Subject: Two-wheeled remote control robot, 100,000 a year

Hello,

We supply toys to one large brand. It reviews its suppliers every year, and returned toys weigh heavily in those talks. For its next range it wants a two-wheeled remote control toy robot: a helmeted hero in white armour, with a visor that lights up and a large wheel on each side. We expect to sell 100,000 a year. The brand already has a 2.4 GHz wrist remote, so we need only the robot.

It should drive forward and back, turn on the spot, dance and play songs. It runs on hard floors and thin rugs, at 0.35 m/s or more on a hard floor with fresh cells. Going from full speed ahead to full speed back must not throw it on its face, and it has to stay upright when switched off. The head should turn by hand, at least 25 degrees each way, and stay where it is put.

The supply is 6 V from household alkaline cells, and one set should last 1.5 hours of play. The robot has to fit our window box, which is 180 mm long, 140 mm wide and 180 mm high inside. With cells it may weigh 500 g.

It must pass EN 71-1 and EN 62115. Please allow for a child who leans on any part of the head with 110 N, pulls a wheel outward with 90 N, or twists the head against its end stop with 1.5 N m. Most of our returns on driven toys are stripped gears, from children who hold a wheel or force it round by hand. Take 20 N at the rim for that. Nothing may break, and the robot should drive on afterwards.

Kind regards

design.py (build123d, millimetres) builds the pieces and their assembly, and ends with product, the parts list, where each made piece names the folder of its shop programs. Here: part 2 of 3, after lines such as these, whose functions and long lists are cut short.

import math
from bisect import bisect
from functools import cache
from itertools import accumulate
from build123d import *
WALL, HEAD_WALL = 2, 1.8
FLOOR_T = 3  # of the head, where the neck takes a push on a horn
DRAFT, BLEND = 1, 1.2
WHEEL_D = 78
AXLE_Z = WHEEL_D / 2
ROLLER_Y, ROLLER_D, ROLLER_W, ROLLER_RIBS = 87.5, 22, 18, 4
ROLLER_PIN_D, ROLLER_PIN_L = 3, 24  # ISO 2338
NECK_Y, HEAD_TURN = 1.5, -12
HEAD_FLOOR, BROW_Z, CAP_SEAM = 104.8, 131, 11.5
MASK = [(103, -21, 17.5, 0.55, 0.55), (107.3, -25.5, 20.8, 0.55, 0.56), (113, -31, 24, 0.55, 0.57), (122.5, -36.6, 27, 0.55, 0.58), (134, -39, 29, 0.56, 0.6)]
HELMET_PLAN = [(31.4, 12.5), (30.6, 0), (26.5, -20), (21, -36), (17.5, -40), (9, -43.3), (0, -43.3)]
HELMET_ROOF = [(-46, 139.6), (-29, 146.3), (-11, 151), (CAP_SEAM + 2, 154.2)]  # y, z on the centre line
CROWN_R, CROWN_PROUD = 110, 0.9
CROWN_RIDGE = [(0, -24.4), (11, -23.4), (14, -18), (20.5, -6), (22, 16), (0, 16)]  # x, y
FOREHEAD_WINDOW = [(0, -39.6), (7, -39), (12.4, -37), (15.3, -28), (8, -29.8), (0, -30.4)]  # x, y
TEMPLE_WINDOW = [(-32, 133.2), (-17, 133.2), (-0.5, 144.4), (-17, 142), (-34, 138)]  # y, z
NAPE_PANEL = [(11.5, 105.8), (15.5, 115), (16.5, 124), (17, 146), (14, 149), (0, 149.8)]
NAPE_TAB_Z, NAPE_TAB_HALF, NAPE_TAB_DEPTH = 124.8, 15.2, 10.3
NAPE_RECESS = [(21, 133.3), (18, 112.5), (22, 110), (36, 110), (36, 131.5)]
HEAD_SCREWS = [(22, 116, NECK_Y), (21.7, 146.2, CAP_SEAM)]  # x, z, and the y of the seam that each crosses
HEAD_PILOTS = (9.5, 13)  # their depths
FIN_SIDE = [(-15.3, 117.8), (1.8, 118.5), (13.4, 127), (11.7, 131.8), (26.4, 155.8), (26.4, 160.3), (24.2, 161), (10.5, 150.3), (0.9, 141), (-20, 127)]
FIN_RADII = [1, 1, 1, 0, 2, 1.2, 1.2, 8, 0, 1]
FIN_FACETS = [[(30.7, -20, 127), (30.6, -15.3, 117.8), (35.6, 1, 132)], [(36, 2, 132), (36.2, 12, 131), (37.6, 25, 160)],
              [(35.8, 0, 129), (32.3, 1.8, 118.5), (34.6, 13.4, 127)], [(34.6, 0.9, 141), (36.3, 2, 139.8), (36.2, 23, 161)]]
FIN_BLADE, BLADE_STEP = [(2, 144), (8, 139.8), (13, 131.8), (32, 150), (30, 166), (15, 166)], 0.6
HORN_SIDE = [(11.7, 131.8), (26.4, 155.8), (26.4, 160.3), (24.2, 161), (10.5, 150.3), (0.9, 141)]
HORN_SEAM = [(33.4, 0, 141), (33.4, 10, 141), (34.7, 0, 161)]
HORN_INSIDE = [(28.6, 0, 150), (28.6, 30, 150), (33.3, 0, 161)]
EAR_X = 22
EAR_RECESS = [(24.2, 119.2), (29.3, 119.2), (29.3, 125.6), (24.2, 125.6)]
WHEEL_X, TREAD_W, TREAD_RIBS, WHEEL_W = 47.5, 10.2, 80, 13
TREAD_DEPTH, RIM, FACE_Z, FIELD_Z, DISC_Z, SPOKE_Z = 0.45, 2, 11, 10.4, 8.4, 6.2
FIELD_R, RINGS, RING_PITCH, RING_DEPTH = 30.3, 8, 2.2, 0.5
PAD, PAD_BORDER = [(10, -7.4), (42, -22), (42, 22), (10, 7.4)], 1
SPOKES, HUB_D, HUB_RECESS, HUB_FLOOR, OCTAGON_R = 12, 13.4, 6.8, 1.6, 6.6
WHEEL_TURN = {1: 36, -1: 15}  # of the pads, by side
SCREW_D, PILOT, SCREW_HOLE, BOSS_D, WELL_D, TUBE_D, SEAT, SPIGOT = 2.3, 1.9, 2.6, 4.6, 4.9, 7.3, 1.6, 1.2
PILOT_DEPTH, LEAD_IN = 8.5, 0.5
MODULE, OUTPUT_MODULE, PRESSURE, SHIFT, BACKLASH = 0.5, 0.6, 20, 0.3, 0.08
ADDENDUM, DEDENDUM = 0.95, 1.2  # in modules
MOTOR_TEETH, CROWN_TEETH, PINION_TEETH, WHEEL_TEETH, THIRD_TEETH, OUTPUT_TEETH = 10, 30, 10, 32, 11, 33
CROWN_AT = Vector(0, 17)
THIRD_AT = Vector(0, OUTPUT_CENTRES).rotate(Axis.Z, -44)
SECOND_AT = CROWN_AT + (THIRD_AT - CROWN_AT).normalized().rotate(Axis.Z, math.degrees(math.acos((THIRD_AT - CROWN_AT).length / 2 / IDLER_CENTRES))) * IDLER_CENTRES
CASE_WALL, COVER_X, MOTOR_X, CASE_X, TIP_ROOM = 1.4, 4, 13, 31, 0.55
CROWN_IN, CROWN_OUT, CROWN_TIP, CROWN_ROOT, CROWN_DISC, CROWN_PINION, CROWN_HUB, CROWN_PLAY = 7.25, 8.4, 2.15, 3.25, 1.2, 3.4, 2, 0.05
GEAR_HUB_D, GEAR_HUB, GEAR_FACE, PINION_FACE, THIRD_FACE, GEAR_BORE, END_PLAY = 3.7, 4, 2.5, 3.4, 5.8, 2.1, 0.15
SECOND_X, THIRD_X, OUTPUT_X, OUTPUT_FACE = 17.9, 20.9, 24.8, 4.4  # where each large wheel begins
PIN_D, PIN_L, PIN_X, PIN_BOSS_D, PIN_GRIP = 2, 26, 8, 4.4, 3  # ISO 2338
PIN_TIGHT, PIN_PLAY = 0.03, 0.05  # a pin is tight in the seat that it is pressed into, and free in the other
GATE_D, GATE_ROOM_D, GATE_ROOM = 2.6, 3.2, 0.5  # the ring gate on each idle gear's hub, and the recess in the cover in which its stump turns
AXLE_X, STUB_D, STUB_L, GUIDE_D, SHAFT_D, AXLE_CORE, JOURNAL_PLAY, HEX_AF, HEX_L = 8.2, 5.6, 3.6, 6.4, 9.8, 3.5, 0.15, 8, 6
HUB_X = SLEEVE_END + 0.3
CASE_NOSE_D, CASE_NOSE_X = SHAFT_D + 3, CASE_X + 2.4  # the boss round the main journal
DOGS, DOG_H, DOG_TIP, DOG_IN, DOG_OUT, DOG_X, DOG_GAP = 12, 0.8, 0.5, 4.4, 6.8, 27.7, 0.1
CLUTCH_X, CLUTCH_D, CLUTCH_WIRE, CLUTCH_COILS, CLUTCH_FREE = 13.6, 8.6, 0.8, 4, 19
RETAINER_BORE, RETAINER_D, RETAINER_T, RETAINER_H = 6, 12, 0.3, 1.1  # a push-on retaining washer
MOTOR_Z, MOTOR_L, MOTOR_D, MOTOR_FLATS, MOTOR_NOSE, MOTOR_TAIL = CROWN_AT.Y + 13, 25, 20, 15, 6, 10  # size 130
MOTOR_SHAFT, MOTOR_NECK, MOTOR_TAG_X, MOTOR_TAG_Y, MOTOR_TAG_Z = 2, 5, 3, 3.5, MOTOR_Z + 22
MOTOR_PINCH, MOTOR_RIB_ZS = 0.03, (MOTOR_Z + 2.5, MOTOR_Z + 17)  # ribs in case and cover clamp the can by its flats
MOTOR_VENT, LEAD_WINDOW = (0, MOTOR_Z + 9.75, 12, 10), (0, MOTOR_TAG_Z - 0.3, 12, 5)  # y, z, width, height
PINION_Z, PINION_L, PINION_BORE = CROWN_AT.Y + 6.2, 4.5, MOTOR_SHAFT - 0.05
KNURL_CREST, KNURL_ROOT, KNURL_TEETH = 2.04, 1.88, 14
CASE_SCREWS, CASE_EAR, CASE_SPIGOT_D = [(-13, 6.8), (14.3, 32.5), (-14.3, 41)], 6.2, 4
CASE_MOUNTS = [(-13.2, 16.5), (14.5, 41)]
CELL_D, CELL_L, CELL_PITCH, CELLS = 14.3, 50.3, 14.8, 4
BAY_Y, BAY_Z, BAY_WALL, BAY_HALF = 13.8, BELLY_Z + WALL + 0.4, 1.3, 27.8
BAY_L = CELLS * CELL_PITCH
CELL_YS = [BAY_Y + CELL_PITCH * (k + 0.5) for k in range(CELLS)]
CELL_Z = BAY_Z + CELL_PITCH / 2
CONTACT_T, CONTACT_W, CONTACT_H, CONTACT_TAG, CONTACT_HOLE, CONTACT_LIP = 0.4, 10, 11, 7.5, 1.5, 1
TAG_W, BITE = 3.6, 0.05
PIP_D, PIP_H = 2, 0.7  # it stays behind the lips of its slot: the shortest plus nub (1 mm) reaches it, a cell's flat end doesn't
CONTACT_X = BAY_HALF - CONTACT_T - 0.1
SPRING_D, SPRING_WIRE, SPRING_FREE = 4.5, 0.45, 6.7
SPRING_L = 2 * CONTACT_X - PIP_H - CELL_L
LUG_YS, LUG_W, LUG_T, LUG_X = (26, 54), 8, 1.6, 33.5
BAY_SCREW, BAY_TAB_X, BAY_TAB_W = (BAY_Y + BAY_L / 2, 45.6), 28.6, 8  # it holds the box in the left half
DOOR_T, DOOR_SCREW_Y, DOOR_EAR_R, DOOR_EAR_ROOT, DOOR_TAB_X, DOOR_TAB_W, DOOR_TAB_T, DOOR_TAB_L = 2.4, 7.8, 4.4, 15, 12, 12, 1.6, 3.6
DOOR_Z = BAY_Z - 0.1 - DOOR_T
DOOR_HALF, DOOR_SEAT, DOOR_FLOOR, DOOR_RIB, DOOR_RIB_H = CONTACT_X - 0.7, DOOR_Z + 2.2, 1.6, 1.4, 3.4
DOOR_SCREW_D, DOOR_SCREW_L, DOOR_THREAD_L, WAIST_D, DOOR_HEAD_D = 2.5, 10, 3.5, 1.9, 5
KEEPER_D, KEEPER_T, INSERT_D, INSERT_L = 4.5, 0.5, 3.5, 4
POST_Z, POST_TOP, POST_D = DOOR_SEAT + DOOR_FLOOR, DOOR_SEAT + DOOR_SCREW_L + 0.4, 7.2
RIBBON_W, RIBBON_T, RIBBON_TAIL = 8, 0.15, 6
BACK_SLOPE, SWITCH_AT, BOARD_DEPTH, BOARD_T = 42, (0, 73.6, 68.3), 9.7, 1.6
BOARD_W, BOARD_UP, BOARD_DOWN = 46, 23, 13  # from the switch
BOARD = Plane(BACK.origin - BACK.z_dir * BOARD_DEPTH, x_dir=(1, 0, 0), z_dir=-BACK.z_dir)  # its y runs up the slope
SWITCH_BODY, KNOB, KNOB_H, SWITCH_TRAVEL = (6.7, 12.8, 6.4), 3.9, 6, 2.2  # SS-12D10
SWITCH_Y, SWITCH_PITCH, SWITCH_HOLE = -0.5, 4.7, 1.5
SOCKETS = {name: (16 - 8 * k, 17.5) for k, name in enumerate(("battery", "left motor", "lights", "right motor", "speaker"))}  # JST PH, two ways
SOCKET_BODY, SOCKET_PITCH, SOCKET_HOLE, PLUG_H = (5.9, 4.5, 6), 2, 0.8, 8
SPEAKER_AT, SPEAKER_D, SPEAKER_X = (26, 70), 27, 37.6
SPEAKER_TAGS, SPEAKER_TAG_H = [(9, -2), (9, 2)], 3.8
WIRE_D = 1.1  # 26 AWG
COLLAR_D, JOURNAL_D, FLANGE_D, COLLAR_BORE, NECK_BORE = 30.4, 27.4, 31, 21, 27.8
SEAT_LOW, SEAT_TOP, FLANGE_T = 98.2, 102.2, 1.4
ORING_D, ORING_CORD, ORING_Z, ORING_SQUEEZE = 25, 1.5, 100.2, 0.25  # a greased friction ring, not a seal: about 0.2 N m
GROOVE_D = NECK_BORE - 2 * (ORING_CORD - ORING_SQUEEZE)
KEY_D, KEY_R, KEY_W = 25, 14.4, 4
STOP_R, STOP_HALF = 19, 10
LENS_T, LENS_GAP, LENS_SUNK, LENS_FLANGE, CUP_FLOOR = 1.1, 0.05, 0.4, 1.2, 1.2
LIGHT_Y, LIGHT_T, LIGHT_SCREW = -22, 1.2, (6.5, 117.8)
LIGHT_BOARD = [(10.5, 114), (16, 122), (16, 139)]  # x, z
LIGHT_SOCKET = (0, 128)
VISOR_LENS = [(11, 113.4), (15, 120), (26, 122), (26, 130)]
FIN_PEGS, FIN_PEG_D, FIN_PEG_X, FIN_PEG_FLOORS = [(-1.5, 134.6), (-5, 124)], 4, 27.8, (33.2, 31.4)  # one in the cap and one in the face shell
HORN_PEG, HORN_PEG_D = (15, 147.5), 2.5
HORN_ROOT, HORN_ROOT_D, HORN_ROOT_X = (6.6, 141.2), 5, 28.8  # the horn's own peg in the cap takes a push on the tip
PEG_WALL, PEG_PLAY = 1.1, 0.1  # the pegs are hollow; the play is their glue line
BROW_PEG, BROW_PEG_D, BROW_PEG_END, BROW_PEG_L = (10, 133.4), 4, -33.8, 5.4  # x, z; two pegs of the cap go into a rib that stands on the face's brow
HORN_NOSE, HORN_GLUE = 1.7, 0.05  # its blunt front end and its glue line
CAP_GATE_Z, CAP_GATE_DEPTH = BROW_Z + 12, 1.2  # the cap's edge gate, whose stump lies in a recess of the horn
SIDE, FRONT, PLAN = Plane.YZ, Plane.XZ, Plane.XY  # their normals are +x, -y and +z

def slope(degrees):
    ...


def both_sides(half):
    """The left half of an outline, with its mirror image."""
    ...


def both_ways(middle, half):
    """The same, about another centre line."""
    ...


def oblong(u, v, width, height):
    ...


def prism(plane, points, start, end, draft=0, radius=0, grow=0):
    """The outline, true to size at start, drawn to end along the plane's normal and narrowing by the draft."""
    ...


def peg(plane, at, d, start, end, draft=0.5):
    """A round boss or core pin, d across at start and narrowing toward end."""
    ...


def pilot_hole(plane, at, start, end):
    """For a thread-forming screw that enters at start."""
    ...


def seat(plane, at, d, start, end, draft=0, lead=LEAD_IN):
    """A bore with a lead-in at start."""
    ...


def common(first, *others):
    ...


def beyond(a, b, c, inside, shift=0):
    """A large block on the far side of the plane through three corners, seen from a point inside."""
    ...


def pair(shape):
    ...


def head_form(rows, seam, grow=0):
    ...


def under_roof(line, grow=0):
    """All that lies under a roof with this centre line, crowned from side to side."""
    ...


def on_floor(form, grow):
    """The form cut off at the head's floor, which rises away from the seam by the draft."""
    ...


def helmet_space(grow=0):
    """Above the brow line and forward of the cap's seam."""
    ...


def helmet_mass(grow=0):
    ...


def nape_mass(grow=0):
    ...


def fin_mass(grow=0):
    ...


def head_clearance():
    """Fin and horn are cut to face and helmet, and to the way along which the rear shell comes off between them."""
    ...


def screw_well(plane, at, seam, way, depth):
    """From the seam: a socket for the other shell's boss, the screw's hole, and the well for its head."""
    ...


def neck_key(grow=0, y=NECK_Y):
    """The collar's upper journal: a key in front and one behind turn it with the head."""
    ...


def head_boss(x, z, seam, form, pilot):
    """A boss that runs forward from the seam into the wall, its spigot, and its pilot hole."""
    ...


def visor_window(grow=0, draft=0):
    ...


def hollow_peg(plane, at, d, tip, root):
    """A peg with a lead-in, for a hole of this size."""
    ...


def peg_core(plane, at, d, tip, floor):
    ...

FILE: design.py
def make_helmet_cap():
    x, z, seam = HEAD_SCREWS[1]
    with BuildPart() as cap:
        add(helmet_mass())
        add(common(under_roof(HELMET_ROOF, CROWN_PROUD), prism(PLAN, both_sides(CROWN_RIDGE), 156, 145, -35, grow=-3.6), helmet_mass(CROWN_PROUD + 0.3)))
        add(helmet_space(), mode=Mode.INTERSECT)
        add(helmet_mass(-HEAD_WALL), mode=Mode.SUBTRACT)
        add([forehead_window(), *pair(temple_window())], mode=Mode.SUBTRACT)
        add([hole for at, d in ((FIN_PEGS[0], FIN_PEG_D), (HORN_ROOT, HORN_ROOT_D)) for hole in pair(peg(SIDE, at, d, 25, 35, 0))], mode=Mode.SUBTRACT)
        add(pair(common(hollow_peg(FRONT, BROW_PEG, BROW_PEG_D, -BROW_PEG_END, 44), helmet_mass(-HEAD_WALL / 2))))
        add(pair(peg_core(FRONT, BROW_PEG, BROW_PEG_D, -BROW_PEG_END, BROW_PEG_L - BROW_PEG_END)), mode=Mode.SUBTRACT)
        for side in (1, -1):
            boss, pilot = head_boss(side * x, z, seam, helmet_mass(-HEAD_WALL / 2), HEAD_PILOTS[1])
            add(boss)
            add(pilot, mode=Mode.SUBTRACT)
    return cap.part


def make_rear_shell():
    with BuildPart() as tab:
        with BuildSketch(FRONT.offset(-15)):
            with Locations((0, NAPE_TAB_Z)):
                Ellipse(NAPE_TAB_HALF, NAPE_TAB_DEPTH)
                Rectangle(40, 20, align=(Align.CENTER, Align.MIN), mode=Mode.SUBTRACT)
        extrude(amount=-25)
    recess = prism(SIDE, [(8.5, 105), (20, 138), (40, 138), (40, 105)], 15, 40)
    with BuildPart() as shell:
        add(nape_mass())
        add(common(nape_mass(0.5), prism(FRONT, both_sides(NAPE_PANEL), -8, -40, radius=2)))
        add(common(nape_mass(1.2), tab.part))
        add(pair(common(prism(FRONT, NAPE_RECESS, -8, -40, -DRAFT, 2), recess) - nape_mass(-0.5)), mode=Mode.SUBTRACT)
        add(on_floor(nape_mass(-HEAD_WALL), -FLOOR_T), mode=Mode.SUBTRACT)
        add([helmet_space(), neck_key(0.1)], mode=Mode.SUBTRACT)
        for x, z, seam in HEAD_SCREWS:
            add(pair(common(peg(FRONT, (x, z), TUBE_D, -seam, -38, -0.5), nape_mass(-HEAD_WALL / 2))))
            add([hole for side in (1, -1) for hole in screw_well(FRONT, (side * x, z), -seam, -1, 36)], mode=Mode.SUBTRACT)
    return shell.part


def lens_cup(at, floor):
    """A cup that sits on a screw boss, and its two holes."""
    return peg(FRONT, at, TUBE_D, floor - CUP_FLOOR, 45, -2), [peg(FRONT, at, BOSS_D + 0.4, floor, 46, -2), peg(FRONT, at, SCREW_HOLE, floor - 3, floor + 1, 0)]


def forehead_window(grow=0):
    return prism(PLAN, both_sides(FOREHEAD_WINDOW), 136, 152, radius=0.8 + grow, grow=grow)


def temple_window(grow=0):
    return prism(SIDE, TEMPLE_WINDOW, 14, 35, radius=0.4 + grow, grow=grow)


def helmet_lens(window, behind):
    """A pane that fills a window of the cap, on a flange that is glued behind it."""
    with BuildPart() as lens:
        add(common(helmet_mass(-LENS_SUNK), window(-0.1)))
        add(common(helmet_mass(-HEAD_WALL - LENS_GAP), Pos(0, 0, -LENS_FLANGE / 2) * window(LENS_FLANGE)))  # narrow at the top, to pass the screw boss
        add(behind(-HEAD_WALL - LENS_GAP - LENS_T), mode=Mode.SUBTRACT)
    return lens.part


def make_forehead_lens():
    return helmet_lens(forehead_window, lambda grow: under_roof(HELMET_ROOF, grow))


@cache
def make_left_temple_lens():
    return helmet_lens(temple_window, helmet_mass)


def make_right_temple_lens():
    with BuildPart() as lens:
        add(make_left_temple_lens())
        mirror(about=SIDE, mode=Mode.REPLACE)
    return lens.part


def make_visor_lens():
    outer, inner = (head_form(MASK, NECK_Y, -HEAD_WALL - LENS_GAP - t) for t in (0, LENS_T))
    with BuildPart() as lens:
        add(outer)
        add(common(head_form(MASK, NECK_Y, -2 * LENS_SUNK), visor_window(-0.05, 0.55)))
        add(inner, mode=Mode.SUBTRACT)
        add(prism(FRONT, both_sides(VISOR_LENS), 14.5, 42, 0.55), mode=Mode.INTERSECT)
        for side in (1, -1):
            cup, holes = lens_cup((side * LIGHT_SCREW[0], LIGHT_SCREW[1]), -LIGHT_Y + CUP_FLOOR)
            add(common(cup, head_form(MASK, NECK_Y, -HEAD_WALL - LENS_GAP - LENS_T / 2)))
            add(holes, mode=Mode.SUBTRACT)
    return lens.part


def horn_space():
    """Where the horn lies behind the fin's blade."""
    (y0, z0), (y1, z1) = HORN_SIDE[-1], HORN_SIDE[0]
    reach = [(2 * y0 - y1, 2 * z0 - z1), (2 * y1 - y0, 2 * z1 - z0), (45, 160), (20, 175)]
    return prism(SIDE, reach, 15, 40) - beyond(*HORN_SEAM, (0, 0, 150))


def ear_front(depth, lean=0):
    """All that lies less deep than this behind the ear's front face."""
    (y0, z0), (y1, z1) = FIN_SIDE[0], FIN_SIDE[-1]
    return beyond((EAR_X, y0, z0), (EAR_X + 10, y0 + 10 * slope(lean), z0), (EAR_X, y1, z1), (0, 0, 130), -depth)


def ear_recess():
    return common(prism(FRONT, EAR_RECESS, 10, 45, radius=0.5), ear_front(0.6))


@cache
def make_left_fin():
    with BuildPart() as fin:
        add(fin_mass())
        add(fin_mass(-1.7) - ear_front(2.1, DRAFT) - prism(SIDE, HORN_SIDE[:1] + [(40, 140), (30, 175), (-5, 146)], 40, 15, DRAFT), mode=Mode.SUBTRACT)
        add([common(peg(SIDE, at, FIN_PEG_D + 1, 29, 38, -DRAFT), fin_mass(-0.8)) for at in FIN_PEGS])  # the pegs' shoulders, glued to the head
        add(common(prism(SIDE, FIN_BLADE, 35, 39, -30), beyond(*FIN_FACETS[1], (25, 0, 132), -BLADE_STEP)), mode=Mode.SUBTRACT)
        add(horn_space(), mode=Mode.SUBTRACT)
        for form in head_clearance():
            add(form, mode=Mode.SUBTRACT)
        add(ear_recess(), mode=Mode.SUBTRACT)
        add([common(hollow_peg(SIDE, at, FIN_PEG_D, FIN_PEG_X, 38), fin_mass(-0.8)) for at in FIN_PEGS])
        add([peg_core(SIDE, at, FIN_PEG_D, FIN_PEG_X, floor) for at, floor in zip(FIN_PEGS, FIN_PEG_FLOORS)], mode=Mode.SUBTRACT)
        add(peg(SIDE, HORN_PEG, HORN_PEG_D - PEG_PLAY, 32, 35, -DRAFT))
    return fin.part


def make_right_fin():
    with BuildPart() as fin:
        add(make_left_fin())
        mirror(about=SIDE, mode=Mode.REPLACE)
    return fin.part


@cache
def make_left_horn():
    with BuildPart() as horn:
        add(prism(SIDE, HORN_SIDE, 36, 26, 2, FIN_RADII[3:-1], -0.08))
        add(beyond(*HORN_SEAM, (0, 0, 150), -HORN_GLUE), mode=Mode.SUBTRACT)
        add(prism(FRONT, oblong(32, 141, 20, 20), -HORN_NOSE, 5), mode=Mode.SUBTRACT)
        add(beyond(*HORN_INSIDE, (40, 0, 150)), mode=Mode.SUBTRACT)
        for form in head_clearance()[1:]:
            add(form, mode=Mode.SUBTRACT)
        add(peg(SIDE, (CAP_SEAM - CAP_GATE_DEPTH / 2, CAP_GATE_Z), GATE_ROOM_D, HELMET_PLAN[0][0] + GATE_ROOM, HORN_ROOT_X, -2), mode=Mode.SUBTRACT)
        add(hollow_peg(SIDE, HORN_ROOT, HORN_ROOT_D, HORN_ROOT_X, 32.5))
        add([peg_core(SIDE, HORN_ROOT, HORN_ROOT_D, HORN_ROOT_X, 31.8), peg(SIDE, HORN_PEG, HORN_PEG_D + 2 * PEG_PLAY, 31.8, 37, 0)], mode=Mode.SUBTRACT)
    return horn.part


def make_right_horn():
    with BuildPart() as horn:
        add(make_left_horn())
        mirror(about=SIDE, mode=Mode.REPLACE)
    return horn.part


def make_neck_collar():
    low, floor = SEAT_LOW - 0.15, HEAD_FLOOR + FLOOR_T + 0.35
    bore, journal, groove = COLLAR_BORE / 2, JOURNAL_D / 2, GROOVE_D / 2
    with BuildPart() as collar:
        with BuildSketch(Plane.XZ):
            Polygon((bore + 0.6, low - FLANGE_T), (FLANGE_D / 2, low - FLANGE_T), (FLANGE_D / 2, low - LEAD_IN), (FLANGE_D / 2 - LEAD_IN, low - 0.05), (journal, low),
                    (journal, ORING_Z - 1.05), (groove, ORING_Z - 1), (groove, ORING_Z + 1), (journal, ORING_Z + 1.05), (journal, SEAT_TOP),
                    (COLLAR_D / 2 - LEAD_IN, SEAT_TOP + 0.05), (COLLAR_D / 2, SEAT_TOP + LEAD_IN), (COLLAR_D / 2, HEAD_FLOOR - 0.1), (KEY_D / 2, HEAD_FLOOR), (KEY_D / 2, floor),
                    (KEY_R, floor + 0.1), (KEY_R, floor + FLANGE_T), (bore, floor + FLANGE_T), align=None)
        revolve(axis=Axis.Z)
        add(common(neck_key(y=0), turned([(KEY_D / 2 - 0.5, HEAD_FLOOR - 0.5), (KEY_R - 0.1, HEAD_FLOOR - 0.5), (KEY_R - 0.1, floor + 0.5), (KEY_D / 2 - 0.5, floor + 0.5)])))
        # the lug that meets a stop in each body half
        lug = [tuple(Vector(0, r).rotate(Axis.Z, side * STOP_HALF))[:2] for r, side in ((14, 1), (STOP_R, 1), (STOP_R, -1), (14, -1))]
        add(prism(PLAN, lug, low - FLANGE_T, low - 0.2))
    return collar.part


# ---------------------------------------------------------------- wheels and roller, about their own z
def turned(profile):
    """A body of revolution about z, from its half section (r, z)."""
    with BuildPart() as body:
        with BuildSketch(Plane.XZ):
            Polygon(*profile, align=None)
        revolve(axis=Axis.Z)
    return body.part


def around(shape, count, start=0):
    return [shape.rotate(Axis.Z, start + 360 * k / count) for k in range(count)]


def regular(radius, sides, start=0):
    return [tuple(Vector(radius, 0).rotate(Axis.Z, start + 360 * k / sides))[:2] for k in range(sides)]


def make_wheel():
    r, hub, floor = WHEEL_D / 2, HUB_X - WHEEL_X, HUB_X - WHEEL_X + HEX_L
    edge = r - TREAD_W * slope(DRAFT)
    rings = [FIELD_R - 0.5 - RING_PITCH * (k + 1) for k in range(RINGS)]
    field = [(at + out, FIELD_Z - down) for at in rings for out, down in ((0.6, 0), (0.2, RING_DEPTH), (-0.2, RING_DEPTH), (-0.6, 0))]
    pad_cone = [(0, 5), (edge - 0.1, 5), (edge - 0.2, TREAD_W + 0.9), (edge - 2.4, WHEEL_W - 0.7), (FIELD_R + 2, WHEEL_W), (0, WHEEL_W)]
    with BuildPart() as hollow:
        add(turned([(HUB_D / 2, hub - 1), (r - RIM, hub - 1), (r - RIM - 0.2, DISC_Z - 0.8), (r - RIM - 1, DISC_Z), (HUB_D / 2 + 0.2, DISC_Z)]))
        add(around(common(prism(PLAN, PAD, DISC_Z - 1, WHEEL_W, 3, 1, -2.6), turned([(0, 5), (r - 3.4, 5), (r - 3.6, 10.3), (FIELD_R + 2, 10.9), (0, 10.9)])), 2))
        spoke = [(4, 2), (11, 2), (15, SPOKE_Z), (r, SPOKE_Z), (r, 12), (4, 12)]
        add(around(common(prism(FRONT, spoke, -1, 1), prism(PLAN, oblong(r / 2, 0, r, 1.2), 12, 1, 0.6)), SPOKES), mode=Mode.SUBTRACT)
    with BuildPart() as wheel:
        add(turned([(0, hub), (HUB_D / 2 + 1, hub), (HUB_D / 2 + 1, 0), (r, 0), (edge, TREAD_W), (FIELD_R + 2.7, FACE_Z), (FIELD_R, FACE_Z),
                    (FIELD_R - 0.5, FIELD_Z), *field, (0, FIELD_Z)]))
        pad, border = prism(PLAN, PAD, FIELD_Z - 1, WHEEL_W + 0.2, 12, 2, 0), prism(PLAN, PAD, FIELD_Z - 1, FACE_Z + 0.5, 12, 2.8, PAD_BORDER)
        add(around(common(pad + border, turned(pad_cone)), 2))
        groove = [(r - TREAD_DEPTH, -0.35), (r + 0.3, -0.7), (r + 0.3, 0.7), (r - TREAD_DEPTH, 0.35)]
        add(around(prism(PLAN, groove, 0, WHEEL_W, -DRAFT), TREAD_RIBS, 180 / TREAD_RIBS), mode=Mode.SUBTRACT)
        panel = common(prism(PLAN, PAD, WHEEL_W - 0.4, WHEEL_W + 1, -20, 1, -2.9), turned([(0, 11), (FIELD_R + 1, 11), (FIELD_R + 1.5, 15), (0, 15)]))
        add(around(panel, 2), mode=Mode.SUBTRACT)
        add(prism(PLAN, regular(OCTAGON_R, 8, 22.5), FIELD_Z - 0.5, FIELD_Z + 0.1, -20), mode=Mode.SUBTRACT)
        add(prism(PLAN, regular(OCTAGON_R - 1.2, 8, 22.5), FIELD_Z - 0.6, FIELD_Z - 0.1, 20))
        add(hollow.part, mode=Mode.SUBTRACT)
        add([prism(PLAN, regular((HEX_AF + 0.1) / math.sqrt(3), 6), floor, hub - 0.1, -0.6), peg(PLAN, (0, 0), HEX_AF + 2, hub - 0.1, hub + 0.9, 45),
             peg(PLAN, (0, 0), SCREW_HOLE, floor, 8, 0), peg(PLAN, (0, 0), HUB_RECESS - 0.2, floor + HUB_FLOOR, WHEEL_W, -DRAFT)], mode=Mode.SUBTRACT)
    return wheel.part


def make_roller():
    r, half, hole = ROLLER_D / 2, ROLLER_W / 2, ROLLER_PIN_D / 2 + 0.1
    with BuildPart() as roller:
        with BuildSketch(Plane.XZ):
            Polygon((hole + 0.1, -half), (r - 0.1, -half), (r, 0), (r - 0.1, half), (hole + 0.1, half), (hole, 0), align=None)
        revolve(axis=Axis.Z)
        chamfer(roller.edges().filter_by(GeomType.CIRCLE).filter_by(lambda edge: abs(edge.center().Z) > 1), 0.3)
        pocket = turned([(hole + 1.55, 0.8), (r - 1.8, 0.8), (r - 1.65, half + 0.1), (hole + 1.4, half + 0.1)])
        pocket -= around(prism(PLAN, oblong(r / 2, 0, r, 1.2), 0, half + 1, 0.6), ROLLER_RIBS, 45)
        add([pocket, pocket.mirror(PLAN)], mode=Mode.SUBTRACT)
    return roller.part


# ---------------------------------------------------------------- gears, about their own z
def involute(angle):
    return math.tan(angle) - angle


def half_tooth(teeth, shift, radius, module=MODULE):
    """Half the angle that a tooth spans at this radius."""
    pressure = math.radians(PRESSURE)
    base = module * teeth / 2 * math.cos(pressure)
    at_pitch = (math.pi / 2 + 2 * shift * math.tan(pressure) - BACKLASH / 2 / module) / teeth
    return at_pitch + involute(pressure) - involute(math.acos(min(base / radius, 1)))


def spur(teeth, start, end, module=MODULE):
    """Involute teeth, the first on +x. Pinions are shifted outward, wheels inward."""
    shift = SHIFT if teeth < 17 else -SHIFT
    root, tip = (module * (teeth / 2 + shift + h) for h in (-DEDENDUM, ADDENDUM))
    foot = max(root, module * teeth / 2 * math.cos(math.radians(PRESSURE)))
    radii = [foot + (tip - foot) * t for t in (0, 0.12, 0.35, 0.65, 1)]
    def point(radius, k, way):
        return Vector(radius, 0, start).rotate(Axis.Z, 360 * k / teeth + way * math.degrees(half_tooth(teeth, shift, radius, module)))
    with BuildLine() as outline:
        for k in range(teeth):
            for way in (-1, 1):
                Spline(*(point(radius, k, way) for radius in radii))
                if foot > root:
                    Line(point(root, k, way), point(foot, k, way))
            RadiusArc(point(tip, k, -1), point(tip, k, 1), -tip)
            RadiusArc(point(root, k, 1), point(root, k + 1, -1), -root)
    return Solid.extrude(Face(outline.wire()), (0, 0, end - start))


def bore(d, start, end, lead=0.3):
    """A straight bore with a lead-in at its upper end."""
    return turned([(0, start), (d / 2, start), (d / 2, end - lead), (d / 2 + lead, end), (0, end)])


def make_motor_pinion():
    with BuildPart() as pinion:
        add(spur(MOTOR_TEETH, 0, PINION_L))
        add(bore(PINION_BORE, 0, PINION_L), mode=Mode.SUBTRACT)
    return pinion.part

def crown_tooth():
    """At each radius it is the rack tooth that meshes with the motor's pinion; z is measured from the motor's axis. Its inner end is relieved for the pinion's root."""
    base = MODULE * MOTOR_TEETH / 2 * math.cos(math.radians(PRESSURE))
    def section(radius):
        rolling = radius * MOTOR_TEETH / CROWN_TEETH
        lean, tip = math.tan(math.acos(base / rolling)), max(CROWN_TIP, base ** 2 / rolling)
        half = math.pi * radius / CROWN_TEETH - rolling * half_tooth(MOTOR_TEETH, SHIFT, rolling) - BACKLASH / 2
        return Wire.make_polygon([(radius, way * (half + (z - rolling) * lean), z) for way, z in ((-1, tip), (1, tip), (1, CROWN_ROOT), (-1, CROWN_ROOT))])
    return Solid.make_loft([section(radius) for radius in (CROWN_IN, 0.6 * CROWN_IN + 0.4 * CROWN_OUT, CROWN_OUT)], ruled=True)


def make_crown_gear():
    back = CROWN_ROOT + CROWN_DISC
    with BuildPart() as gear:
        add(peg(PLAN, (0, 0), 2 * CROWN_OUT + 0.14, CROWN_ROOT, back, 0))
        add(around(crown_tooth(), CROWN_TEETH))
        add(peg(PLAN, (0, 0), GEAR_HUB_D, -CROWN_HUB, CROWN_ROOT, -0.6))
        add(spur(PINION_TEETH, back, back + CROWN_PINION))
        add(bore(GEAR_BORE, -CROWN_HUB, back + CROWN_PINION), mode=Mode.SUBTRACT)
    return gear.part


def wheel_and_pinion(teeth, face, module):
    with BuildPart() as gear:
        add(spur(WHEEL_TEETH, 0, GEAR_FACE))
        add(turned([(2.6, 0), (6, 0), (5.8, 1), (2.8, 1)]), mode=Mode.SUBTRACT)
        add(peg(PLAN, (0, 0), GEAR_HUB_D, -GEAR_HUB, 0, -0.6))
        add(spur(teeth, GEAR_FACE, GEAR_FACE + face, module))
        add(bore(GEAR_BORE, -GEAR_HUB, GEAR_FACE + face), mode=Mode.SUBTRACT)
    return gear.part


def make_compound_gear():
    return wheel_and_pinion(PINION_TEETH, PINION_FACE, MODULE)


def make_third_gear():
    return wheel_and_pinion(THIRD_TEETH, THIRD_FACE, OUTPUT_MODULE)


def dogs(height, inner, outer):
    """Radial ribs with flanks at 45 degrees, under the axle's flange; z is measured from the output gear's inner face."""
    foot, half = DOG_X - OUTPUT_X, DOG_TIP / 2 + DOG_H
    return around(prism(SIDE, both_sides([(half - height, foot - height), (half, foot)]), inner, outer), DOGS)


def make_output_gear():
    floor = DOG_X - DOG_GAP - OUTPUT_X
    with BuildPart() as gear:
        add(spur(OUTPUT_TEETH, 0, OUTPUT_FACE, OUTPUT_MODULE))
        add(peg(PLAN, (0, 0), 2 * (DOG_OUT + 0.1 + GATE_ROOM), floor, OUTPUT_FACE, -2), mode=Mode.SUBTRACT)  # it clears the gate on the axle's flange
        add(dogs(DOG_H + DOG_GAP, DOG_IN - 0.2, DOG_OUT + 0.2), mode=Mode.SUBTRACT)
        add(bore(GUIDE_D + 0.45, 0, floor), mode=Mode.SUBTRACT)
    return gear.part


def make_axle():
    """From its inner end: a journal, the retainer's seat, the guide for spring and gear, the flange with its dogs, the main journal and the wheel's hexagon."""
    start, step, flange, back, hub = (x - OUTPUT_X for x in (AXLE_X, CLUTCH_X - RETAINER_H / 2, DOG_X, CASE_X - CASE_WALL - END_PLAY, HUB_X))
    neck, end, lean = start + STUB_L, hub + HEX_L, slope(0.55)
    with BuildPart() as axle:
        with BuildSketch(Plane.XZ):
            Polygon((0, start), (STUB_D / 2 - 0.3, start), (STUB_D / 2 - STUB_L * lean, start + 0.3), (STUB_D / 2, neck), (RETAINER_BORE / 2, neck + 0.3),
                    (RETAINER_BORE / 2, step), (GUIDE_D / 2, step), (GUIDE_D / 2 + (flange - step) * lean, flange), (DOG_OUT + 0.1, flange), (DOG_OUT + 0.1, back),
                    (SHAFT_D / 2, back), (SHAFT_D / 2 - (hub - back) * lean, hub), (0, hub), align=None)
        revolve(axis=Axis.Z)
        add(dogs(DOG_H, DOG_IN, DOG_OUT))
        add(common(prism(PLAN, regular((HEX_AF + 0.1) / math.sqrt(3), 6), hub, end, 0.6), peg(PLAN, (0, 0), HEX_AF - 0.6, end, hub, -40)))
        add([peg(PLAN, (0, 0), AXLE_CORE, start, end - PILOT_DEPTH, 0.55), pilot_hole(PLAN, (0, 0), end, end - PILOT_DEPTH)], mode=Mode.SUBTRACT)
    return axle.part


def coil(d, wire, length):
    """A coil's envelope, as fitted."""
    with BuildPart() as spring:
        with BuildSketch():
            Circle(d / 2)
            Circle(d / 2 - wire, mode=Mode.SUBTRACT)
        extrude(amount=length)
    return spring.part


def make_clutch_spring():
    return coil(CLUTCH_D, CLUTCH_WIRE, OUTPUT_X - CLUTCH_X)


# ---------------------------------------------------------------- gear case and cover, about the axle
# Each pin's place, and the faces between which its gear runs. The crown is held close to the motor's pinion.
PINS = [(CROWN_AT, MOTOR_X - CROWN_HUB - END_PLAY, MOTOR_X + CROWN_ROOT + CROWN_DISC + CROWN_PINION + CROWN_PLAY),
        *((at, x - GEAR_HUB - END_PLAY, x + GEAR_FACE + face + END_PLAY) for at, x, face in ((SECOND_AT, SECOND_X, PINION_FACE), (THIRD_AT, THIRD_X, THIRD_FACE)))]


def gear_room(end, grow=0):
    """From the seam to end: the room for the gears, and the motor's cradle. With grow: the wall round them."""
    way = math.copysign(1, end - MOTOR_X)
    gears = [((0, 0), OUTPUT_TEETH, OUTPUT_MODULE), *(((at.X, at.Y), WHEEL_TEETH, MODULE) for at, *_ in PINS)]
    rooms = [peg(SIDE, at, module * (teeth + 2 * (ADDENDUM - SHIFT)) + 2 * (TIP_ROOM + grow), MOTOR_X, end, 0.8) for at, teeth, module in gears]
    cradle = oblong(0, MOTOR_Z + MOTOR_L / 2, MOTOR_D + 0.2, MOTOR_L + 0.3)
    deep = MOTOR_X + way * (MOTOR_FLATS / 2 + 0.3 + grow)
    if grow:
        rooms.append(prism(SIDE, oblong(0, MOTOR_Z - 3, 2 * MOTOR_NECK, 8), MOTOR_X, MOTOR_X + way * MOTOR_NECK, 0.6))
    return rooms + [prism(SIDE, cradle, MOTOR_X, deep, 0.6, grow * 0.7, grow)]


def motor_seats():
    """Half bores for the pinion and the motor's two end bosses. The close one at the nose sets the crown's mesh."""
    return [peg(PLAN, (MOTOR_X, 0), 7, CROWN_AT.Y + 5, MOTOR_Z - 1.7, 0), peg(PLAN, (MOTOR_X, 0), MOTOR_NOSE + 0.02, MOTOR_Z - 2, MOTOR_Z + 1, 0),
            peg(PLAN, (MOTOR_X, 0), MOTOR_TAIL + 0.2, MOTOR_Z + MOTOR_L - 1, MOTOR_Z + MOTOR_L + 3, 0)]


def motor_ribs(way):
    face = MOTOR_X + way * (MOTOR_FLATS / 2 - MOTOR_PINCH)
    return [prism(SIDE, oblong(0, z, 10, 1), face, face + way, -10) for z in MOTOR_RIB_ZS]


def motor_window(opening, way):
    """It lets the motor's heat, or its leads, out of the cradle."""
    face = MOTOR_X + way * MOTOR_FLATS / 2
    return prism(SIDE, oblong(*opening), face, face + way * (CASE_WALL + 1), radius=1)


def pin_seat(at, d, mouth, floor, lead):
    """Straight where it holds the pin's end, and drafted from there to its mouth."""
    land = floor + math.copysign(min(PIN_GRIP, abs(mouth - floor) - lead - 0.2), mouth - floor)
    return [peg(SIDE, at, d, land, floor, 0), seat(SIDE, at, d + 2 * abs(mouth - land) * slope(0.55), mouth, land, 0.55, lead)]


def ear(at, width, reach, start, end):
    """A lug on the case's side, with a rounded end."""
    y, z = at
    root = math.copysign(abs(y) - reach, y)
    tip = y + math.copysign(width / 2, y)
    corners = [(root, z - width / 2), (tip, z - width / 2), (tip, z + width / 2), (root, z + width / 2)]
    return prism(SIDE, corners, start, end, 0.6, [0, width / 2 - 0.4, width / 2 - 0.4, 0])


def make_gear_case():
    floor = CASE_X - CASE_WALL
    with BuildPart() as case:
        add(gear_room(CASE_X, CASE_WALL))
        add([ear(at, CASE_EAR, 6, MOTOR_X, MOTOR_X + 6.5) for at in CASE_SCREWS] + [ear(at, TUBE_D + 0.5, 5.2, MOTOR_X, CASE_X) for at in CASE_MOUNTS])
        add(gear_room(floor) + motor_seats() + [motor_window(MOTOR_VENT, 1)], mode=Mode.SUBTRACT)
        add(motor_ribs(1) + [peg(SIDE, at, CASE_SPIGOT_D, MOTOR_X, MOTOR_X - SPIGOT, 5) for at in CASE_SCREWS])
        add([peg(SIDE, (at.X, at.Y), PIN_BOSS_D, end, floor + 0.1, -0.6) for at, _, end in PINS])
        add([peg(SIDE, (at.X, at.Y), PIN_BOSS_D, CASE_X, PIN_X + PIN_L + 1.2) for at, *_ in PINS] + [peg(SIDE, (0, 0), CASE_NOSE_D, CASE_X, CASE_NOSE_X)])
        add(seat(SIDE, (0, 0), SHAFT_D + JOURNAL_PLAY, floor, CASE_X + 3, 0.55), mode=Mode.SUBTRACT)
        add([hole for at, _, end in PINS for hole in pin_seat((at.X, at.Y), PIN_D - PIN_TIGHT, end, PIN_X + PIN_L, 0.3)], mode=Mode.SUBTRACT)
        add([pilot_hole(SIDE, at, MOTOR_X - SPIGOT, MOTOR_X + 7) for at in CASE_SCREWS], mode=Mode.SUBTRACT)
        add([hole for at in CASE_MOUNTS for hole in (peg(SIDE, at, WELL_D - 0.1, CASE_X - SEAT, MOTOR_X, -0.6), peg(SIDE, at, SCREW_HOLE, floor - 1, CASE_X, 0))], mode=Mode.SUBTRACT)
    return case.part


def make_gear_cover():
    floor, mouth = COVER_X + CASE_WALL, AXLE_X + STUB_L - 0.2
    with BuildPart() as cover:
        add(gear_room(COVER_X, CASE_WALL))
        add([ear(at, CASE_EAR, 6, MOTOR_X, MOTOR_X - SPIGOT - SEAT) for at in CASE_SCREWS])
        add(gear_room(floor) + motor_seats() + [motor_window(opening, -1) for opening in (MOTOR_VENT, LEAD_WINDOW)], mode=Mode.SUBTRACT)
        add(motor_ribs(-1) + [peg(SIDE, (at.X, at.Y), PIN_BOSS_D, start, floor - 0.1, -0.6) for at, start, _ in PINS])
        add(peg(SIDE, (0, 0), STUB_D + 3, mouth, floor - 0.1, -0.6))
        add([seat(SIDE, (0, 0), STUB_D + JOURNAL_PLAY, mouth, AXLE_X - END_PLAY, 0.55), peg(SIDE, (0, 0), STUB_D, AXLE_X - END_PLAY - CASE_WALL, COVER_X, -0.6)], mode=Mode.SUBTRACT)
        add([peg(SIDE, (at.X, at.Y), GATE_ROOM_D, start, start - GATE_ROOM, 2) for at, start, _ in PINS], mode=Mode.SUBTRACT)
        add([hole for at, start, _ in PINS for hole in pin_seat((at.X, at.Y), PIN_D + PIN_PLAY, start - GATE_ROOM, PIN_X - 0.3, 0.4)], mode=Mode.SUBTRACT)
        add([hole for at in CASE_SCREWS for hole in (seat(SIDE, at, CASE_SPIGOT_D + 0.05, MOTOR_X, MOTOR_X - SPIGOT, 2, 0.3), peg(SIDE, at, SCREW_HOLE, MOTOR_X, COVER_X, 0))], mode=Mode.SUBTRACT)
    return cover.part


# ---------------------------------------------------------------- battery bay
# side, the cells that a contact serves, and the one of them whose minus it takes
BRIDGES, ENDS = [(1, (0, 1), 1), (1, (2, 3), 3), (-1, (1, 2), 2)], [(-1, (0,), 0), (-1, (3,), None)]


def contact_y(cells):
    return sum(CELL_YS[k] for k in cells) / len(cells)


def bay(half, grow=0):
    """The room for the cells, open below, with its corners rounded to them."""
    top, lean = BAY_Z + CELL_PITCH, CELL_PITCH * slope(0.6)
    side = [(BAY_Y - lean / 2, BAY_Z + grow), (BAY_Y + BAY_L + lean / 2, BAY_Z + grow), (BAY_Y + BAY_L - lean / 2, top), (BAY_Y + lean / 2, top)]
    ends = [(-half - lean, BAY_Z - 1), (half + lean, BAY_Z - 1), (half, top + 2), (-half, top + 2)]
    return common(prism(SIDE, side, -40, 40, radius=[0, 0, CELL_D / 2 + grow, CELL_D / 2 + grow], grow=grow), prism(FRONT, ends, 0, -90))


def box_lug(y):
    """It runs right across the box; its ends are bevelled to find the hoods of the body's halves."""
    top = BAY_Z + LUG_T
    plan = both_sides([(LUG_X - 2, y - LUG_W / 2), (LUG_X, y - LUG_W / 2 + 1), (LUG_X, y + LUG_W / 2 - 1), (LUG_X - 2, y + LUG_W / 2)])
    side = both_sides([(LUG_X + 1, BAY_Z), (LUG_X + 1, top - 0.9), (LUG_X - 2, top)])
    return common(prism(PLAN, plan, BAY_Z, top), prism(FRONT, side, 0, -90))


def ridge(y):
    """It stands between two cells, and leaves a channel for the ribbon."""
    top = BAY_Z + CELL_PITCH
    section = [(y - 1.9, top + 0.1), (y - 0.5, top - 4.6), (y + 0.5, top - 4.6), (y + 1.9, top + 0.1)]
    return pair(common(prism(SIDE, section, 0, 25), prism(FRONT, [(RIBBON_W / 2 + 0.5, top + 0.2), (RIBBON_W / 2 + 0.7, top - 5), (23, top - 5), (23.2, top + 0.2)], 0, -90)))


def make_battery_box():
    post, top, (tab_y, tab_z) = (0, DOOR_SCREW_Y), BAY_Z + CELL_PITCH, BAY_SCREW
    with BuildPart() as box:
        add(bay(BAY_HALF + BAY_WALL - 0.1, BAY_WALL))
        add([box_lug(y) for y in LUG_YS])
        add(prism(PLAN, oblong(BAY_TAB_X - SEAT / 2, tab_y, SEAT, BAY_TAB_W), tab_z + 2.6, top + 0.5, -0.55, grow=-0.025))
        add(prism(SIDE, both_ways(tab_y, [(SCREW_HOLE / 2, tab_z - SCREW_HOLE / 2), (SCREW_HOLE / 2 + 0.1, tab_z + 3)]), 20, 35, radius=[1.2, 0, 0, 1.2]), mode=Mode.SUBTRACT)
        add([peg(PLAN, post, POST_D, POST_Z, POST_TOP, 0.6), prism(PLAN, oblong(0, BAY_Y - 0.5, 3, 5), POST_Z, POST_TOP - 0.5, 0.6)])
        toe = [(0.5, BAY_Z), (3, BAY_Z), (3.1, POST_Z), (5, POST_Z), (5, POST_TOP - 2), (4, POST_TOP - 2), (0.6, POST_Z + 1)]  # it passes the door's load on to the floor
        add(common(prism(SIDE, toe, -2, 2), prism(PLAN, oblong(0, 3, 2, 8), POST_TOP, BAY_Z - 1, -0.6)))
        add(bay(CONTACT_X - CONTACT_LIP - 0.15), mode=Mode.SUBTRACT)
        add([half for y in CELL_YS[1:] for half in ridge(y - CELL_PITCH / 2)])
        for side, cells, _ in BRIDGES + ENDS:
            y, width = contact_y(cells), CONTACT_W + CELL_PITCH * (len(cells) - 1)
            slot, window = oblong(side * (CONTACT_X + CONTACT_T / 2), y, CONTACT_T + 0.04, width - 0.16), oblong(side * (CONTACT_X - 1), y, 2.2, width - 2)
            add([prism(PLAN, outline, CELL_Z + CONTACT_H / 2 - drop, BAY_Z - 1, -0.55) for outline, drop in ((slot, 0), (window, 1))], mode=Mode.SUBTRACT)
        add([prism(PLAN, oblong(side * (CONTACT_X + CONTACT_T - 0.8), contact_y(cells), 1.6, TAG_W + 0.4), top + 3, CELL_Z, -0.55) for side, cells, _ in ENDS], mode=Mode.SUBTRACT)
        add(pair(prism(FRONT, oblong(DOOR_TAB_X, BAY_Z + DOOR_TAB_T / 2, DOOR_TAB_W + 0.6, DOOR_TAB_T + 2), -BAY_Y - BAY_L + 1, -BAY_Y - BAY_L - 3)), mode=Mode.SUBTRACT)
        add([peg(PLAN, post, KEEPER_D + 0.6, POST_Z, POST_Z + KEEPER_T + 0.5, DRAFT), seat(PLAN, post, DOOR_SCREW_D + 0.4, POST_Z + KEEPER_T + 0.5, POST_TOP, 0.6),
             seat(PLAN, post, INSERT_D - 0.08, POST_TOP, POST_TOP - INSERT_L, lead=0.3)], mode=Mode.SUBTRACT)
    return box.part


def door_plan(grow=0):
    """The left half of the door's outline, from the tip of its ear."""
    half, front, rear, tip = DOOR_HALF + grow, BAY_Y + 0.15 - grow, BAY_Y + BAY_L + 0.25 + grow, DOOR_SCREW_Y - DOOR_EAR_R - grow
    return [(DOOR_EAR_R + grow / 2, tip), (DOOR_EAR_ROOT + grow / 2, front), (half, front), (half, rear)]


def make_battery_door():
    screw, rear, top = (0, DOOR_SCREW_Y), door_plan()[-1][1], DOOR_Z + DOOR_T
    with BuildPart() as door:
        add(prism(PLAN, both_sides(door_plan()), DOOR_Z, top, radius=[4, 6, 1, 1, 1, 1, 6, 4]))
        add(peg(PLAN, screw, 2 * DOOR_EAR_R - 0.4, top, POST_Z, DRAFT))
        add([prism(PLAN, oblong(0, y - CELL_PITCH / 2, 2 * DOOR_HALF - 6, DOOR_RIB), top, top + DOOR_RIB_H, 2) for y in CELL_YS[1:]])
        add(pair(prism(PLAN, oblong(DOOR_TAB_X, rear + DOOR_TAB_L / 2 - 1.2, DOOR_TAB_W, DOOR_TAB_L + 2.4), top, top + DOOR_TAB_T, radius=1)))
        add([peg(PLAN, screw, DOOR_HEAD_D + 0.4, DOOR_SEAT, DOOR_Z, -DRAFT), peg(PLAN, screw, DOOR_SCREW_D + 0.2, DOOR_Z, POST_Z, 0)], mode=Mode.SUBTRACT)
    return door.part


def contact_outline(cells, tag=0):
    """x across the cells and y up, with the radius at each corner. A barb on each edge grips the slot, and the body's floor shuts the plate in."""
    half, high = (CONTACT_W + CELL_PITCH * (cells - 1)) / 2, CONTACT_H / 2
    edge = [(half - 0.2, 0.1 - CELL_PITCH / 2, 0.5), (half - 0.2, -3.4, 0), (half + BITE, -3.2, 0), (half + BITE, -1, 0), (half - 0.2, 1, 0), (half - 0.2, high, 1.6)]
    if tag:
        edge += [(TAG_W / 2, high, 0.2), (TAG_W / 2, high + tag, 1)]
    return edge + [(-x, y, radius) for x, y, radius in edge[::-1]]


def contact(cells, tag=0):
    outline = contact_outline(cells, tag)
    with BuildPart() as plate:
        add(prism(PLAN, [corner[:2] for corner in outline], 0, CONTACT_T, radius=[corner[2] for corner in outline]))
        with Locations(*contact_holes(cells, tag)):
            Hole(CONTACT_HOLE / 2)
        add([peg(PLAN, at, PIP_D + 2 * PIP_H, CONTACT_T, CONTACT_T + PIP_H, 45) for at in contact_pips(cells)])
        add([peg(PLAN, at, PIP_D + 2 * PIP_H, 0, PIP_H, 45) for at in contact_pips(cells)], mode=Mode.SUBTRACT)
    return plate.part


def contact_pips(cells):
    """One on each cell's axis: it meets the plus nub, or centres the spring."""
    return [(CELL_PITCH * (k - (cells - 1) / 2), 0) for k in range(cells)]


def contact_holes(cells, tag=0):
    """The lead's eye in the tag, or the pilot hole of a bridge."""
    return [(0, CONTACT_H / 2 + tag - TAG_W / 2 - 0.1) if tag else (0, 0)]


def make_bridge_contact():
    return contact(2)


def make_end_contact():
    return contact(1, CONTACT_TAG)


def make_contact_spring():
    return coil(SPRING_D, SPRING_WIRE, SPRING_L)


# ---------------------------------------------------------------- boards, bare
def socket_pins(at):
    return [(at[0] + way * SOCKET_PITCH / 2, at[1]) for way in (-1, 1)]


SWITCH_PINS = [(0, SWITCH_Y + k * SWITCH_PITCH) for k in (-1, 0, 1)]
MAIN_OUTLINE = oblong(0, (BOARD_UP - BOARD_DOWN) / 2, BOARD_W, BOARD_UP + BOARD_DOWN)
LIGHT_OUTLINE = both_sides(LIGHT_BOARD)
LIGHT_HOLES = [(side * LIGHT_SCREW[0], LIGHT_SCREW[1]) for side in (1, -1)]


def make_main_board():
    with BuildPart() as board:
        add(prism(PLAN, MAIN_OUTLINE, 0, BOARD_T))
        with Locations(*(pin for at in SOCKETS.values() for pin in socket_pins(at))):
            Hole(SOCKET_HOLE / 2)
        with Locations(*SWITCH_PINS):
            Hole(SWITCH_HOLE / 2)
    return board.part


def make_light_board():
    with BuildPart() as board:
        add(prism(PLAN, LIGHT_OUTLINE, 0, LIGHT_T))
        with Locations(*LIGHT_HOLES):
            Hole(SCREW_HOLE / 2)
        with Locations(*socket_pins(LIGHT_SOCKET)):
            Hole(SOCKET_HOLE / 2)
    return board.part


# ---------------------------------------------------------------- bought parts
def make_screw(length):
    with BuildPart() as screw:
        add(turned([(0, -length), (0.25, -length), (SCREW_D / 2, 1.84 - length), (SCREW_D / 2, 0), (2.2, 0), (2.2, 1.1), (1.45, 1.91), (0, 1.91)]))
        add(around(prism(PLAN, oblong(0, 0, 2.2, 0.5), 2, 0.9), 4)[:2], mode=Mode.SUBTRACT)
    return screw.part


def make_door_screw():
    """Pan head, with a waist between head and thread."""
    r, head, waist = DOOR_SCREW_D / 2, DOOR_HEAD_D / 2, DOOR_THREAD_L - DOOR_SCREW_L
    with BuildPart() as screw:
        add(turned([(0, -DOOR_SCREW_L), (r - 0.3, -DOOR_SCREW_L), (r, 0.3 - DOOR_SCREW_L), (r, waist), (WAIST_D / 2, waist), (WAIST_D / 2, 0),
                    (head, 0), (head, 1.3), (head - 0.9, 2.1), (0, 2.1)]))
        add(around(prism(PLAN, oblong(0, 0, 2.6, 0.6), 2.2, 0.9), 4)[:2], mode=Mode.SUBTRACT)
    return screw.part


def make_keeper():
    """DIN 6799, open toward +y."""
    with BuildPart() as ring:
        with BuildSketch():
            Circle(KEEPER_D / 2)
            Circle(WAIST_D / 2, mode=Mode.SUBTRACT)
            Polygon((0.8, 0), (0.8, 0.7), (1.3, KEEPER_D / 2), (-1.3, KEEPER_D / 2), (-0.8, 0.7), (-0.8, 0), align=None, mode=Mode.SUBTRACT)
        extrude(amount=KEEPER_T)
    return ring.part


def make_insert():
    with BuildPart() as insert:
        Cylinder(INSERT_D / 2, INSERT_L, align=(Align.CENTER, Align.CENTER, Align.MAX))
        Hole(DOOR_SCREW_D / 2)
    return insert.part


def make_retainer():
    """Its rim lies under z = 0; six teeth lean away from the spring and bite into the axle."""
    root, tip = RETAINER_BORE / 2 + 0.8, RETAINER_BORE / 2 - 0.02
    with BuildPart() as washer:
        add(turned([(RETAINER_D / 2, 0), (root, 0), (tip, RETAINER_T - RETAINER_H), (tip, -RETAINER_H), (root, -RETAINER_T), (RETAINER_D / 2, -RETAINER_T)]))
        add(around(prism(PLAN, oblong(root / 2 + 0.3, 0, root, 0.6), 1, -2), 6), mode=Mode.SUBTRACT)
    return washer.part


def make_ribbon():
    """Glued to the bay's roof, it runs over the cells and round the last; a pull on its tail lifts them out."""
    r, y = CELL_PITCH / 2 - 0.02, CELL_YS[-1]
    with BuildPart() as ribbon:
        with BuildSketch(SIDE):
            with BuildLine():
                for radius in (r, r - RIBBON_T):
                    Line((CELL_YS[0], CELL_Z + radius), (y, CELL_Z + radius))
                    ThreePointArc((y, CELL_Z + radius), (y + radius, CELL_Z), (y, CELL_Z - radius))
                    Line((y, CELL_Z - radius), (y - RIBBON_TAIL, CELL_Z - radius))
                for end, way in ((CELL_YS[0], 1), (y - RIBBON_TAIL, -1)):
                    Line((end, CELL_Z + way * r), (end, CELL_Z + way * (r - RIBBON_T)))
            make_face()
        extrude(amount=RIBBON_W / 2, both=True)
    return ribbon.part


def make_pin(d, length):
    with BuildPart() as pin:
        Cylinder(d / 2, length, align=(Align.CENTER, Align.CENTER, Align.MIN))
        chamfer(pin.edges().filter_by(GeomType.CIRCLE), d / 10)
    return pin.part


def make_cell():
    """IEC LR6."""
    with BuildPart() as cell:
        Cylinder(CELL_D / 2, CELL_L - 1.2, align=(Align.CENTER, Align.CENTER, Align.MIN))
        chamfer(cell.edges().filter_by(GeomType.CIRCLE), 0.4)
        add(peg(PLAN, (0, 0), 5.1, CELL_L - 1.2, CELL_L, 0))
    return cell.part


def make_o_ring(d, cord):
    with BuildPart() as ring:
        Torus((d + cord) / 2, cord / 2)
    return ring.part


def make_motor_can():
    """Size 130. Its face is z = 0, its shaft points to -z, and its tags stand on the flat that faces -x."""
    with BuildPart() as can:
        with BuildSketch():
            Circle(MOTOR_D / 2)
            Rectangle(MOTOR_FLATS, MOTOR_D, mode=Mode.INTERSECT)
        extrude(amount=MOTOR_L)
        add([peg(PLAN, (0, 0), MOTOR_NOSE, 0, -1.6, 0), peg(PLAN, (0, 0), MOTOR_TAIL, MOTOR_L, MOTOR_L + 2, 0)])
        add([prism(SIDE, oblong(way * MOTOR_TAG_Y, MOTOR_TAG_Z - MOTOR_Z, 1.8, 0.4), -7, MOTOR_TAG_X - MOTOR_X - 0.9) for way in (-1, 1)])
        add(peg(PLAN, (0, 0), MOTOR_SHAFT + 0.06, -2, MOTOR_L + 1.1, 0), mode=Mode.SUBTRACT)
    return can.part


def make_motor_shaft():
    """A straight knurl bites into the pinion."""
    low, high = PINION_Z - MOTOR_Z, PINION_Z - MOTOR_Z + PINION_L
    teeth = zip(regular(KNURL_CREST / 2, KNURL_TEETH), regular(KNURL_ROOT / 2, KNURL_TEETH, 180 / KNURL_TEETH))
    with BuildPart() as shaft:
        add([peg(PLAN, (0, 0), MOTOR_SHAFT, -9.5, low, 0), peg(PLAN, (0, 0), MOTOR_SHAFT, high, MOTOR_L + 1, 0)])
        add(prism(PLAN, [corner for tooth in teeth for corner in tooth], low, high))
    return shaft.part


def make_capacitor():
    """An axial one along y, whose leads lie on z = 0."""
    with BuildPart() as capacitor:
        add(peg(FRONT, (0, 0.25), 2.5, -1.9, 1.9, 0))
        fillet(capacitor.edges().filter_by(GeomType.CIRCLE), 0.7)
        add(peg(FRONT, (0, 0.25), 0.5, -MOTOR_TAG_Y - 0.8, MOTOR_TAG_Y + 0.8, 0))
    return capacitor.part


def make_speaker():
    """Its rim lies on z = 0 and its magnet rises along z."""
    r = SPEAKER_D / 2
    with BuildPart() as speaker:
        add(turned([(0, 1.2), (5, 2), (r - 1.5, 0.6), (r - 1.5, 0), (r, 0), (r, 2.4), (r - 2, 3), (6.5, 3.4), (6.5, 5.6), (0, 5.6)]))
        add([prism(PLAN, oblong(*at, 2.4, 2), 2.6, SPEAKER_TAG_H) for at in SPEAKER_TAGS])
    return speaker.part


def make_switch_body():
    """It stands on z = 0; its three pins go down through the board."""
    width, length, height = SWITCH_BODY
    with BuildPart() as body:
        add(prism(PLAN, oblong(0, 0, width, length), 0, height))
        add(prism(PLAN, oblong(0, 0, KNOB + 0.2, KNOB + SWITCH_TRAVEL), height - 2, height), mode=Mode.SUBTRACT)
        add([prism(PLAN, oblong(0, k * SWITCH_PITCH, 1.2, 0.6), 0, -3.5) for k in (-1, 0, 1)])
    return body.part


def make_switch_knob():
    top = SWITCH_BODY[2] + KNOB_H
    with BuildPart() as knob:
        add(prism(PLAN, oblong(0, 0, KNOB, KNOB), SWITCH_BODY[2] - 1.95, top))
        add([prism(PLAN, oblong(0, y, KNOB + 1, 0.3), top - 0.25, top) for y in (-0.9, 0, 0.9)], mode=Mode.SUBTRACT)
    return knob.part


def make_socket():
    """JST PH, two ways, upright. A slot in one wall keys the plug."""
    width, depth, height = SOCKET_BODY
    with BuildPart() as socket:
        add(prism(PLAN, oblong(0, 0, width, depth), 0, height))
        add([prism(PLAN, oblong(0, 0, width - 1, depth - 1.1), 1.2, height), prism(PLAN, oblong(0, depth / 2, 1.2, 2), 2, height)], mode=Mode.SUBTRACT)
        add([peg(PLAN, pin, 0.6, 0, -3, 0) for pin in socket_pins((0, 0))])
    return socket.part


def make_plug():
    width, depth, height = SOCKET_BODY
    with BuildPart() as plug:
        add(prism(PLAN, oblong(0, 0, width - 1, depth - 1.1), 1.3, height, grow=0.015))
        add([prism(PLAN, oblong(0, 0, width, depth), height, PLUG_H), prism(PLAN, oblong(0, depth / 2 - 0.5, 1, 1), 2.5, height)])
    return plug.part


# ---------------------------------------------------------------- where the pieces stand
SIDES = {1: "left", -1: "right"}
HEAD = Pos(0, NECK_Y) * Rot(0, 0, HEAD_TURN) * Pos(0, -NECK_Y)
UNIT = {side: Pos(0, 0, AXLE_Z) * Rot(0, 0, 90 - 90 * side) for side in SIDES}  # the same gear unit, turned half round
LIGHTS = HEAD * Location(FRONT.offset(-LIGHT_Y - LIGHT_T))
SPEAKER = Pos(-SPEAKER_X + 0.05, *SPEAKER_AT) * Location(SIDE)
SWITCH = Location(BOARD) * Pos(0, SWITCH_Y) * Rot(180, 0, 0)
SOCKET_PLACES = {**{name: Location(BOARD) * Pos(*at, BOARD_T) for name, at in SOCKETS.items()}, "light board": LIGHTS * Pos(*LIGHT_SOCKET) * Rot(0, 180, 0)}


def along_x(x, at, turn=0, way=1):
    """A piece's z along x, at this y and z."""
    return Pos(x, *tuple(at)[:2]) * Location(SIDE) * Rot(0, 0, turn) * Rot(0, 90 - 90 * way, 0)


def meshing(turn, teeth, at, other_teeth, other_at):
    """The angle of the gear that meshes with this one."""
    toward = math.degrees(math.atan2(other_at.Y - at.Y, other_at.X - at.X))
    return toward + 180 + (180 - (turn - toward) * teeth) / other_teeth


def gear_train(side):
    """The places of output gear, third gear, compound gear, crown gear and motor pinion."""
    output = WHEEL_TURN[side]
    third = meshing(output, OUTPUT_TEETH, Vector(0, 0), THIRD_TEETH, THIRD_AT)
    second = meshing(third, WHEEL_TEETH, THIRD_AT, PINION_TEETH, SECOND_AT)
    crown = meshing(second, WHEEL_TEETH, SECOND_AT, PINION_TEETH, CROWN_AT)
    pinion = (180 - (crown - 90) * CROWN_TEETH) / MOTOR_TEETH
    places = (along_x(OUTPUT_X, (0, 0), output), along_x(THIRD_X, THIRD_AT, third), along_x(SECOND_X, SECOND_AT, second),
              along_x(MOTOR_X, CROWN_AT, crown), Pos(MOTOR_X, 0, PINION_Z) * Rot(0, 0, pinion))
    return dict(zip(("output", "third", "second", "crown", "pinion"), (UNIT[side] * place for place in places)))


def contact_place(side, cells, _):
    return along_x(side * (CONTACT_X + CONTACT_T), (contact_y(cells), CELL_Z), way=-side)


def wire(colour, points):
    return {"d": WIRE_D, "finish": f"{colour} plastic", "through": [[body, list(place), list(direction)] for body, place, direction in points]}


def wire_pair(colours, *ways):
    """Two wires side by side. Each way point is a body, the two wires' places, and their direction."""
    return [wire(colour, [(body, places[k], direction) for body, places, direction in ways]) for k, colour in enumerate(colours)]


def abreast(at, direction, apart=(0.7, 0, 0), body="body"):
    return body, [Vector(at) - apart, Vector(at) + apart], Vector(direction).normalized()


def at_plug(name, way=1, body="body"):
    plane = Plane(SOCKET_PLACES[name])
    return body, [plane.from_local_coords((*pin, PLUG_H)) for pin in socket_pins((0, 0))[::way]], plane.z_dir * way
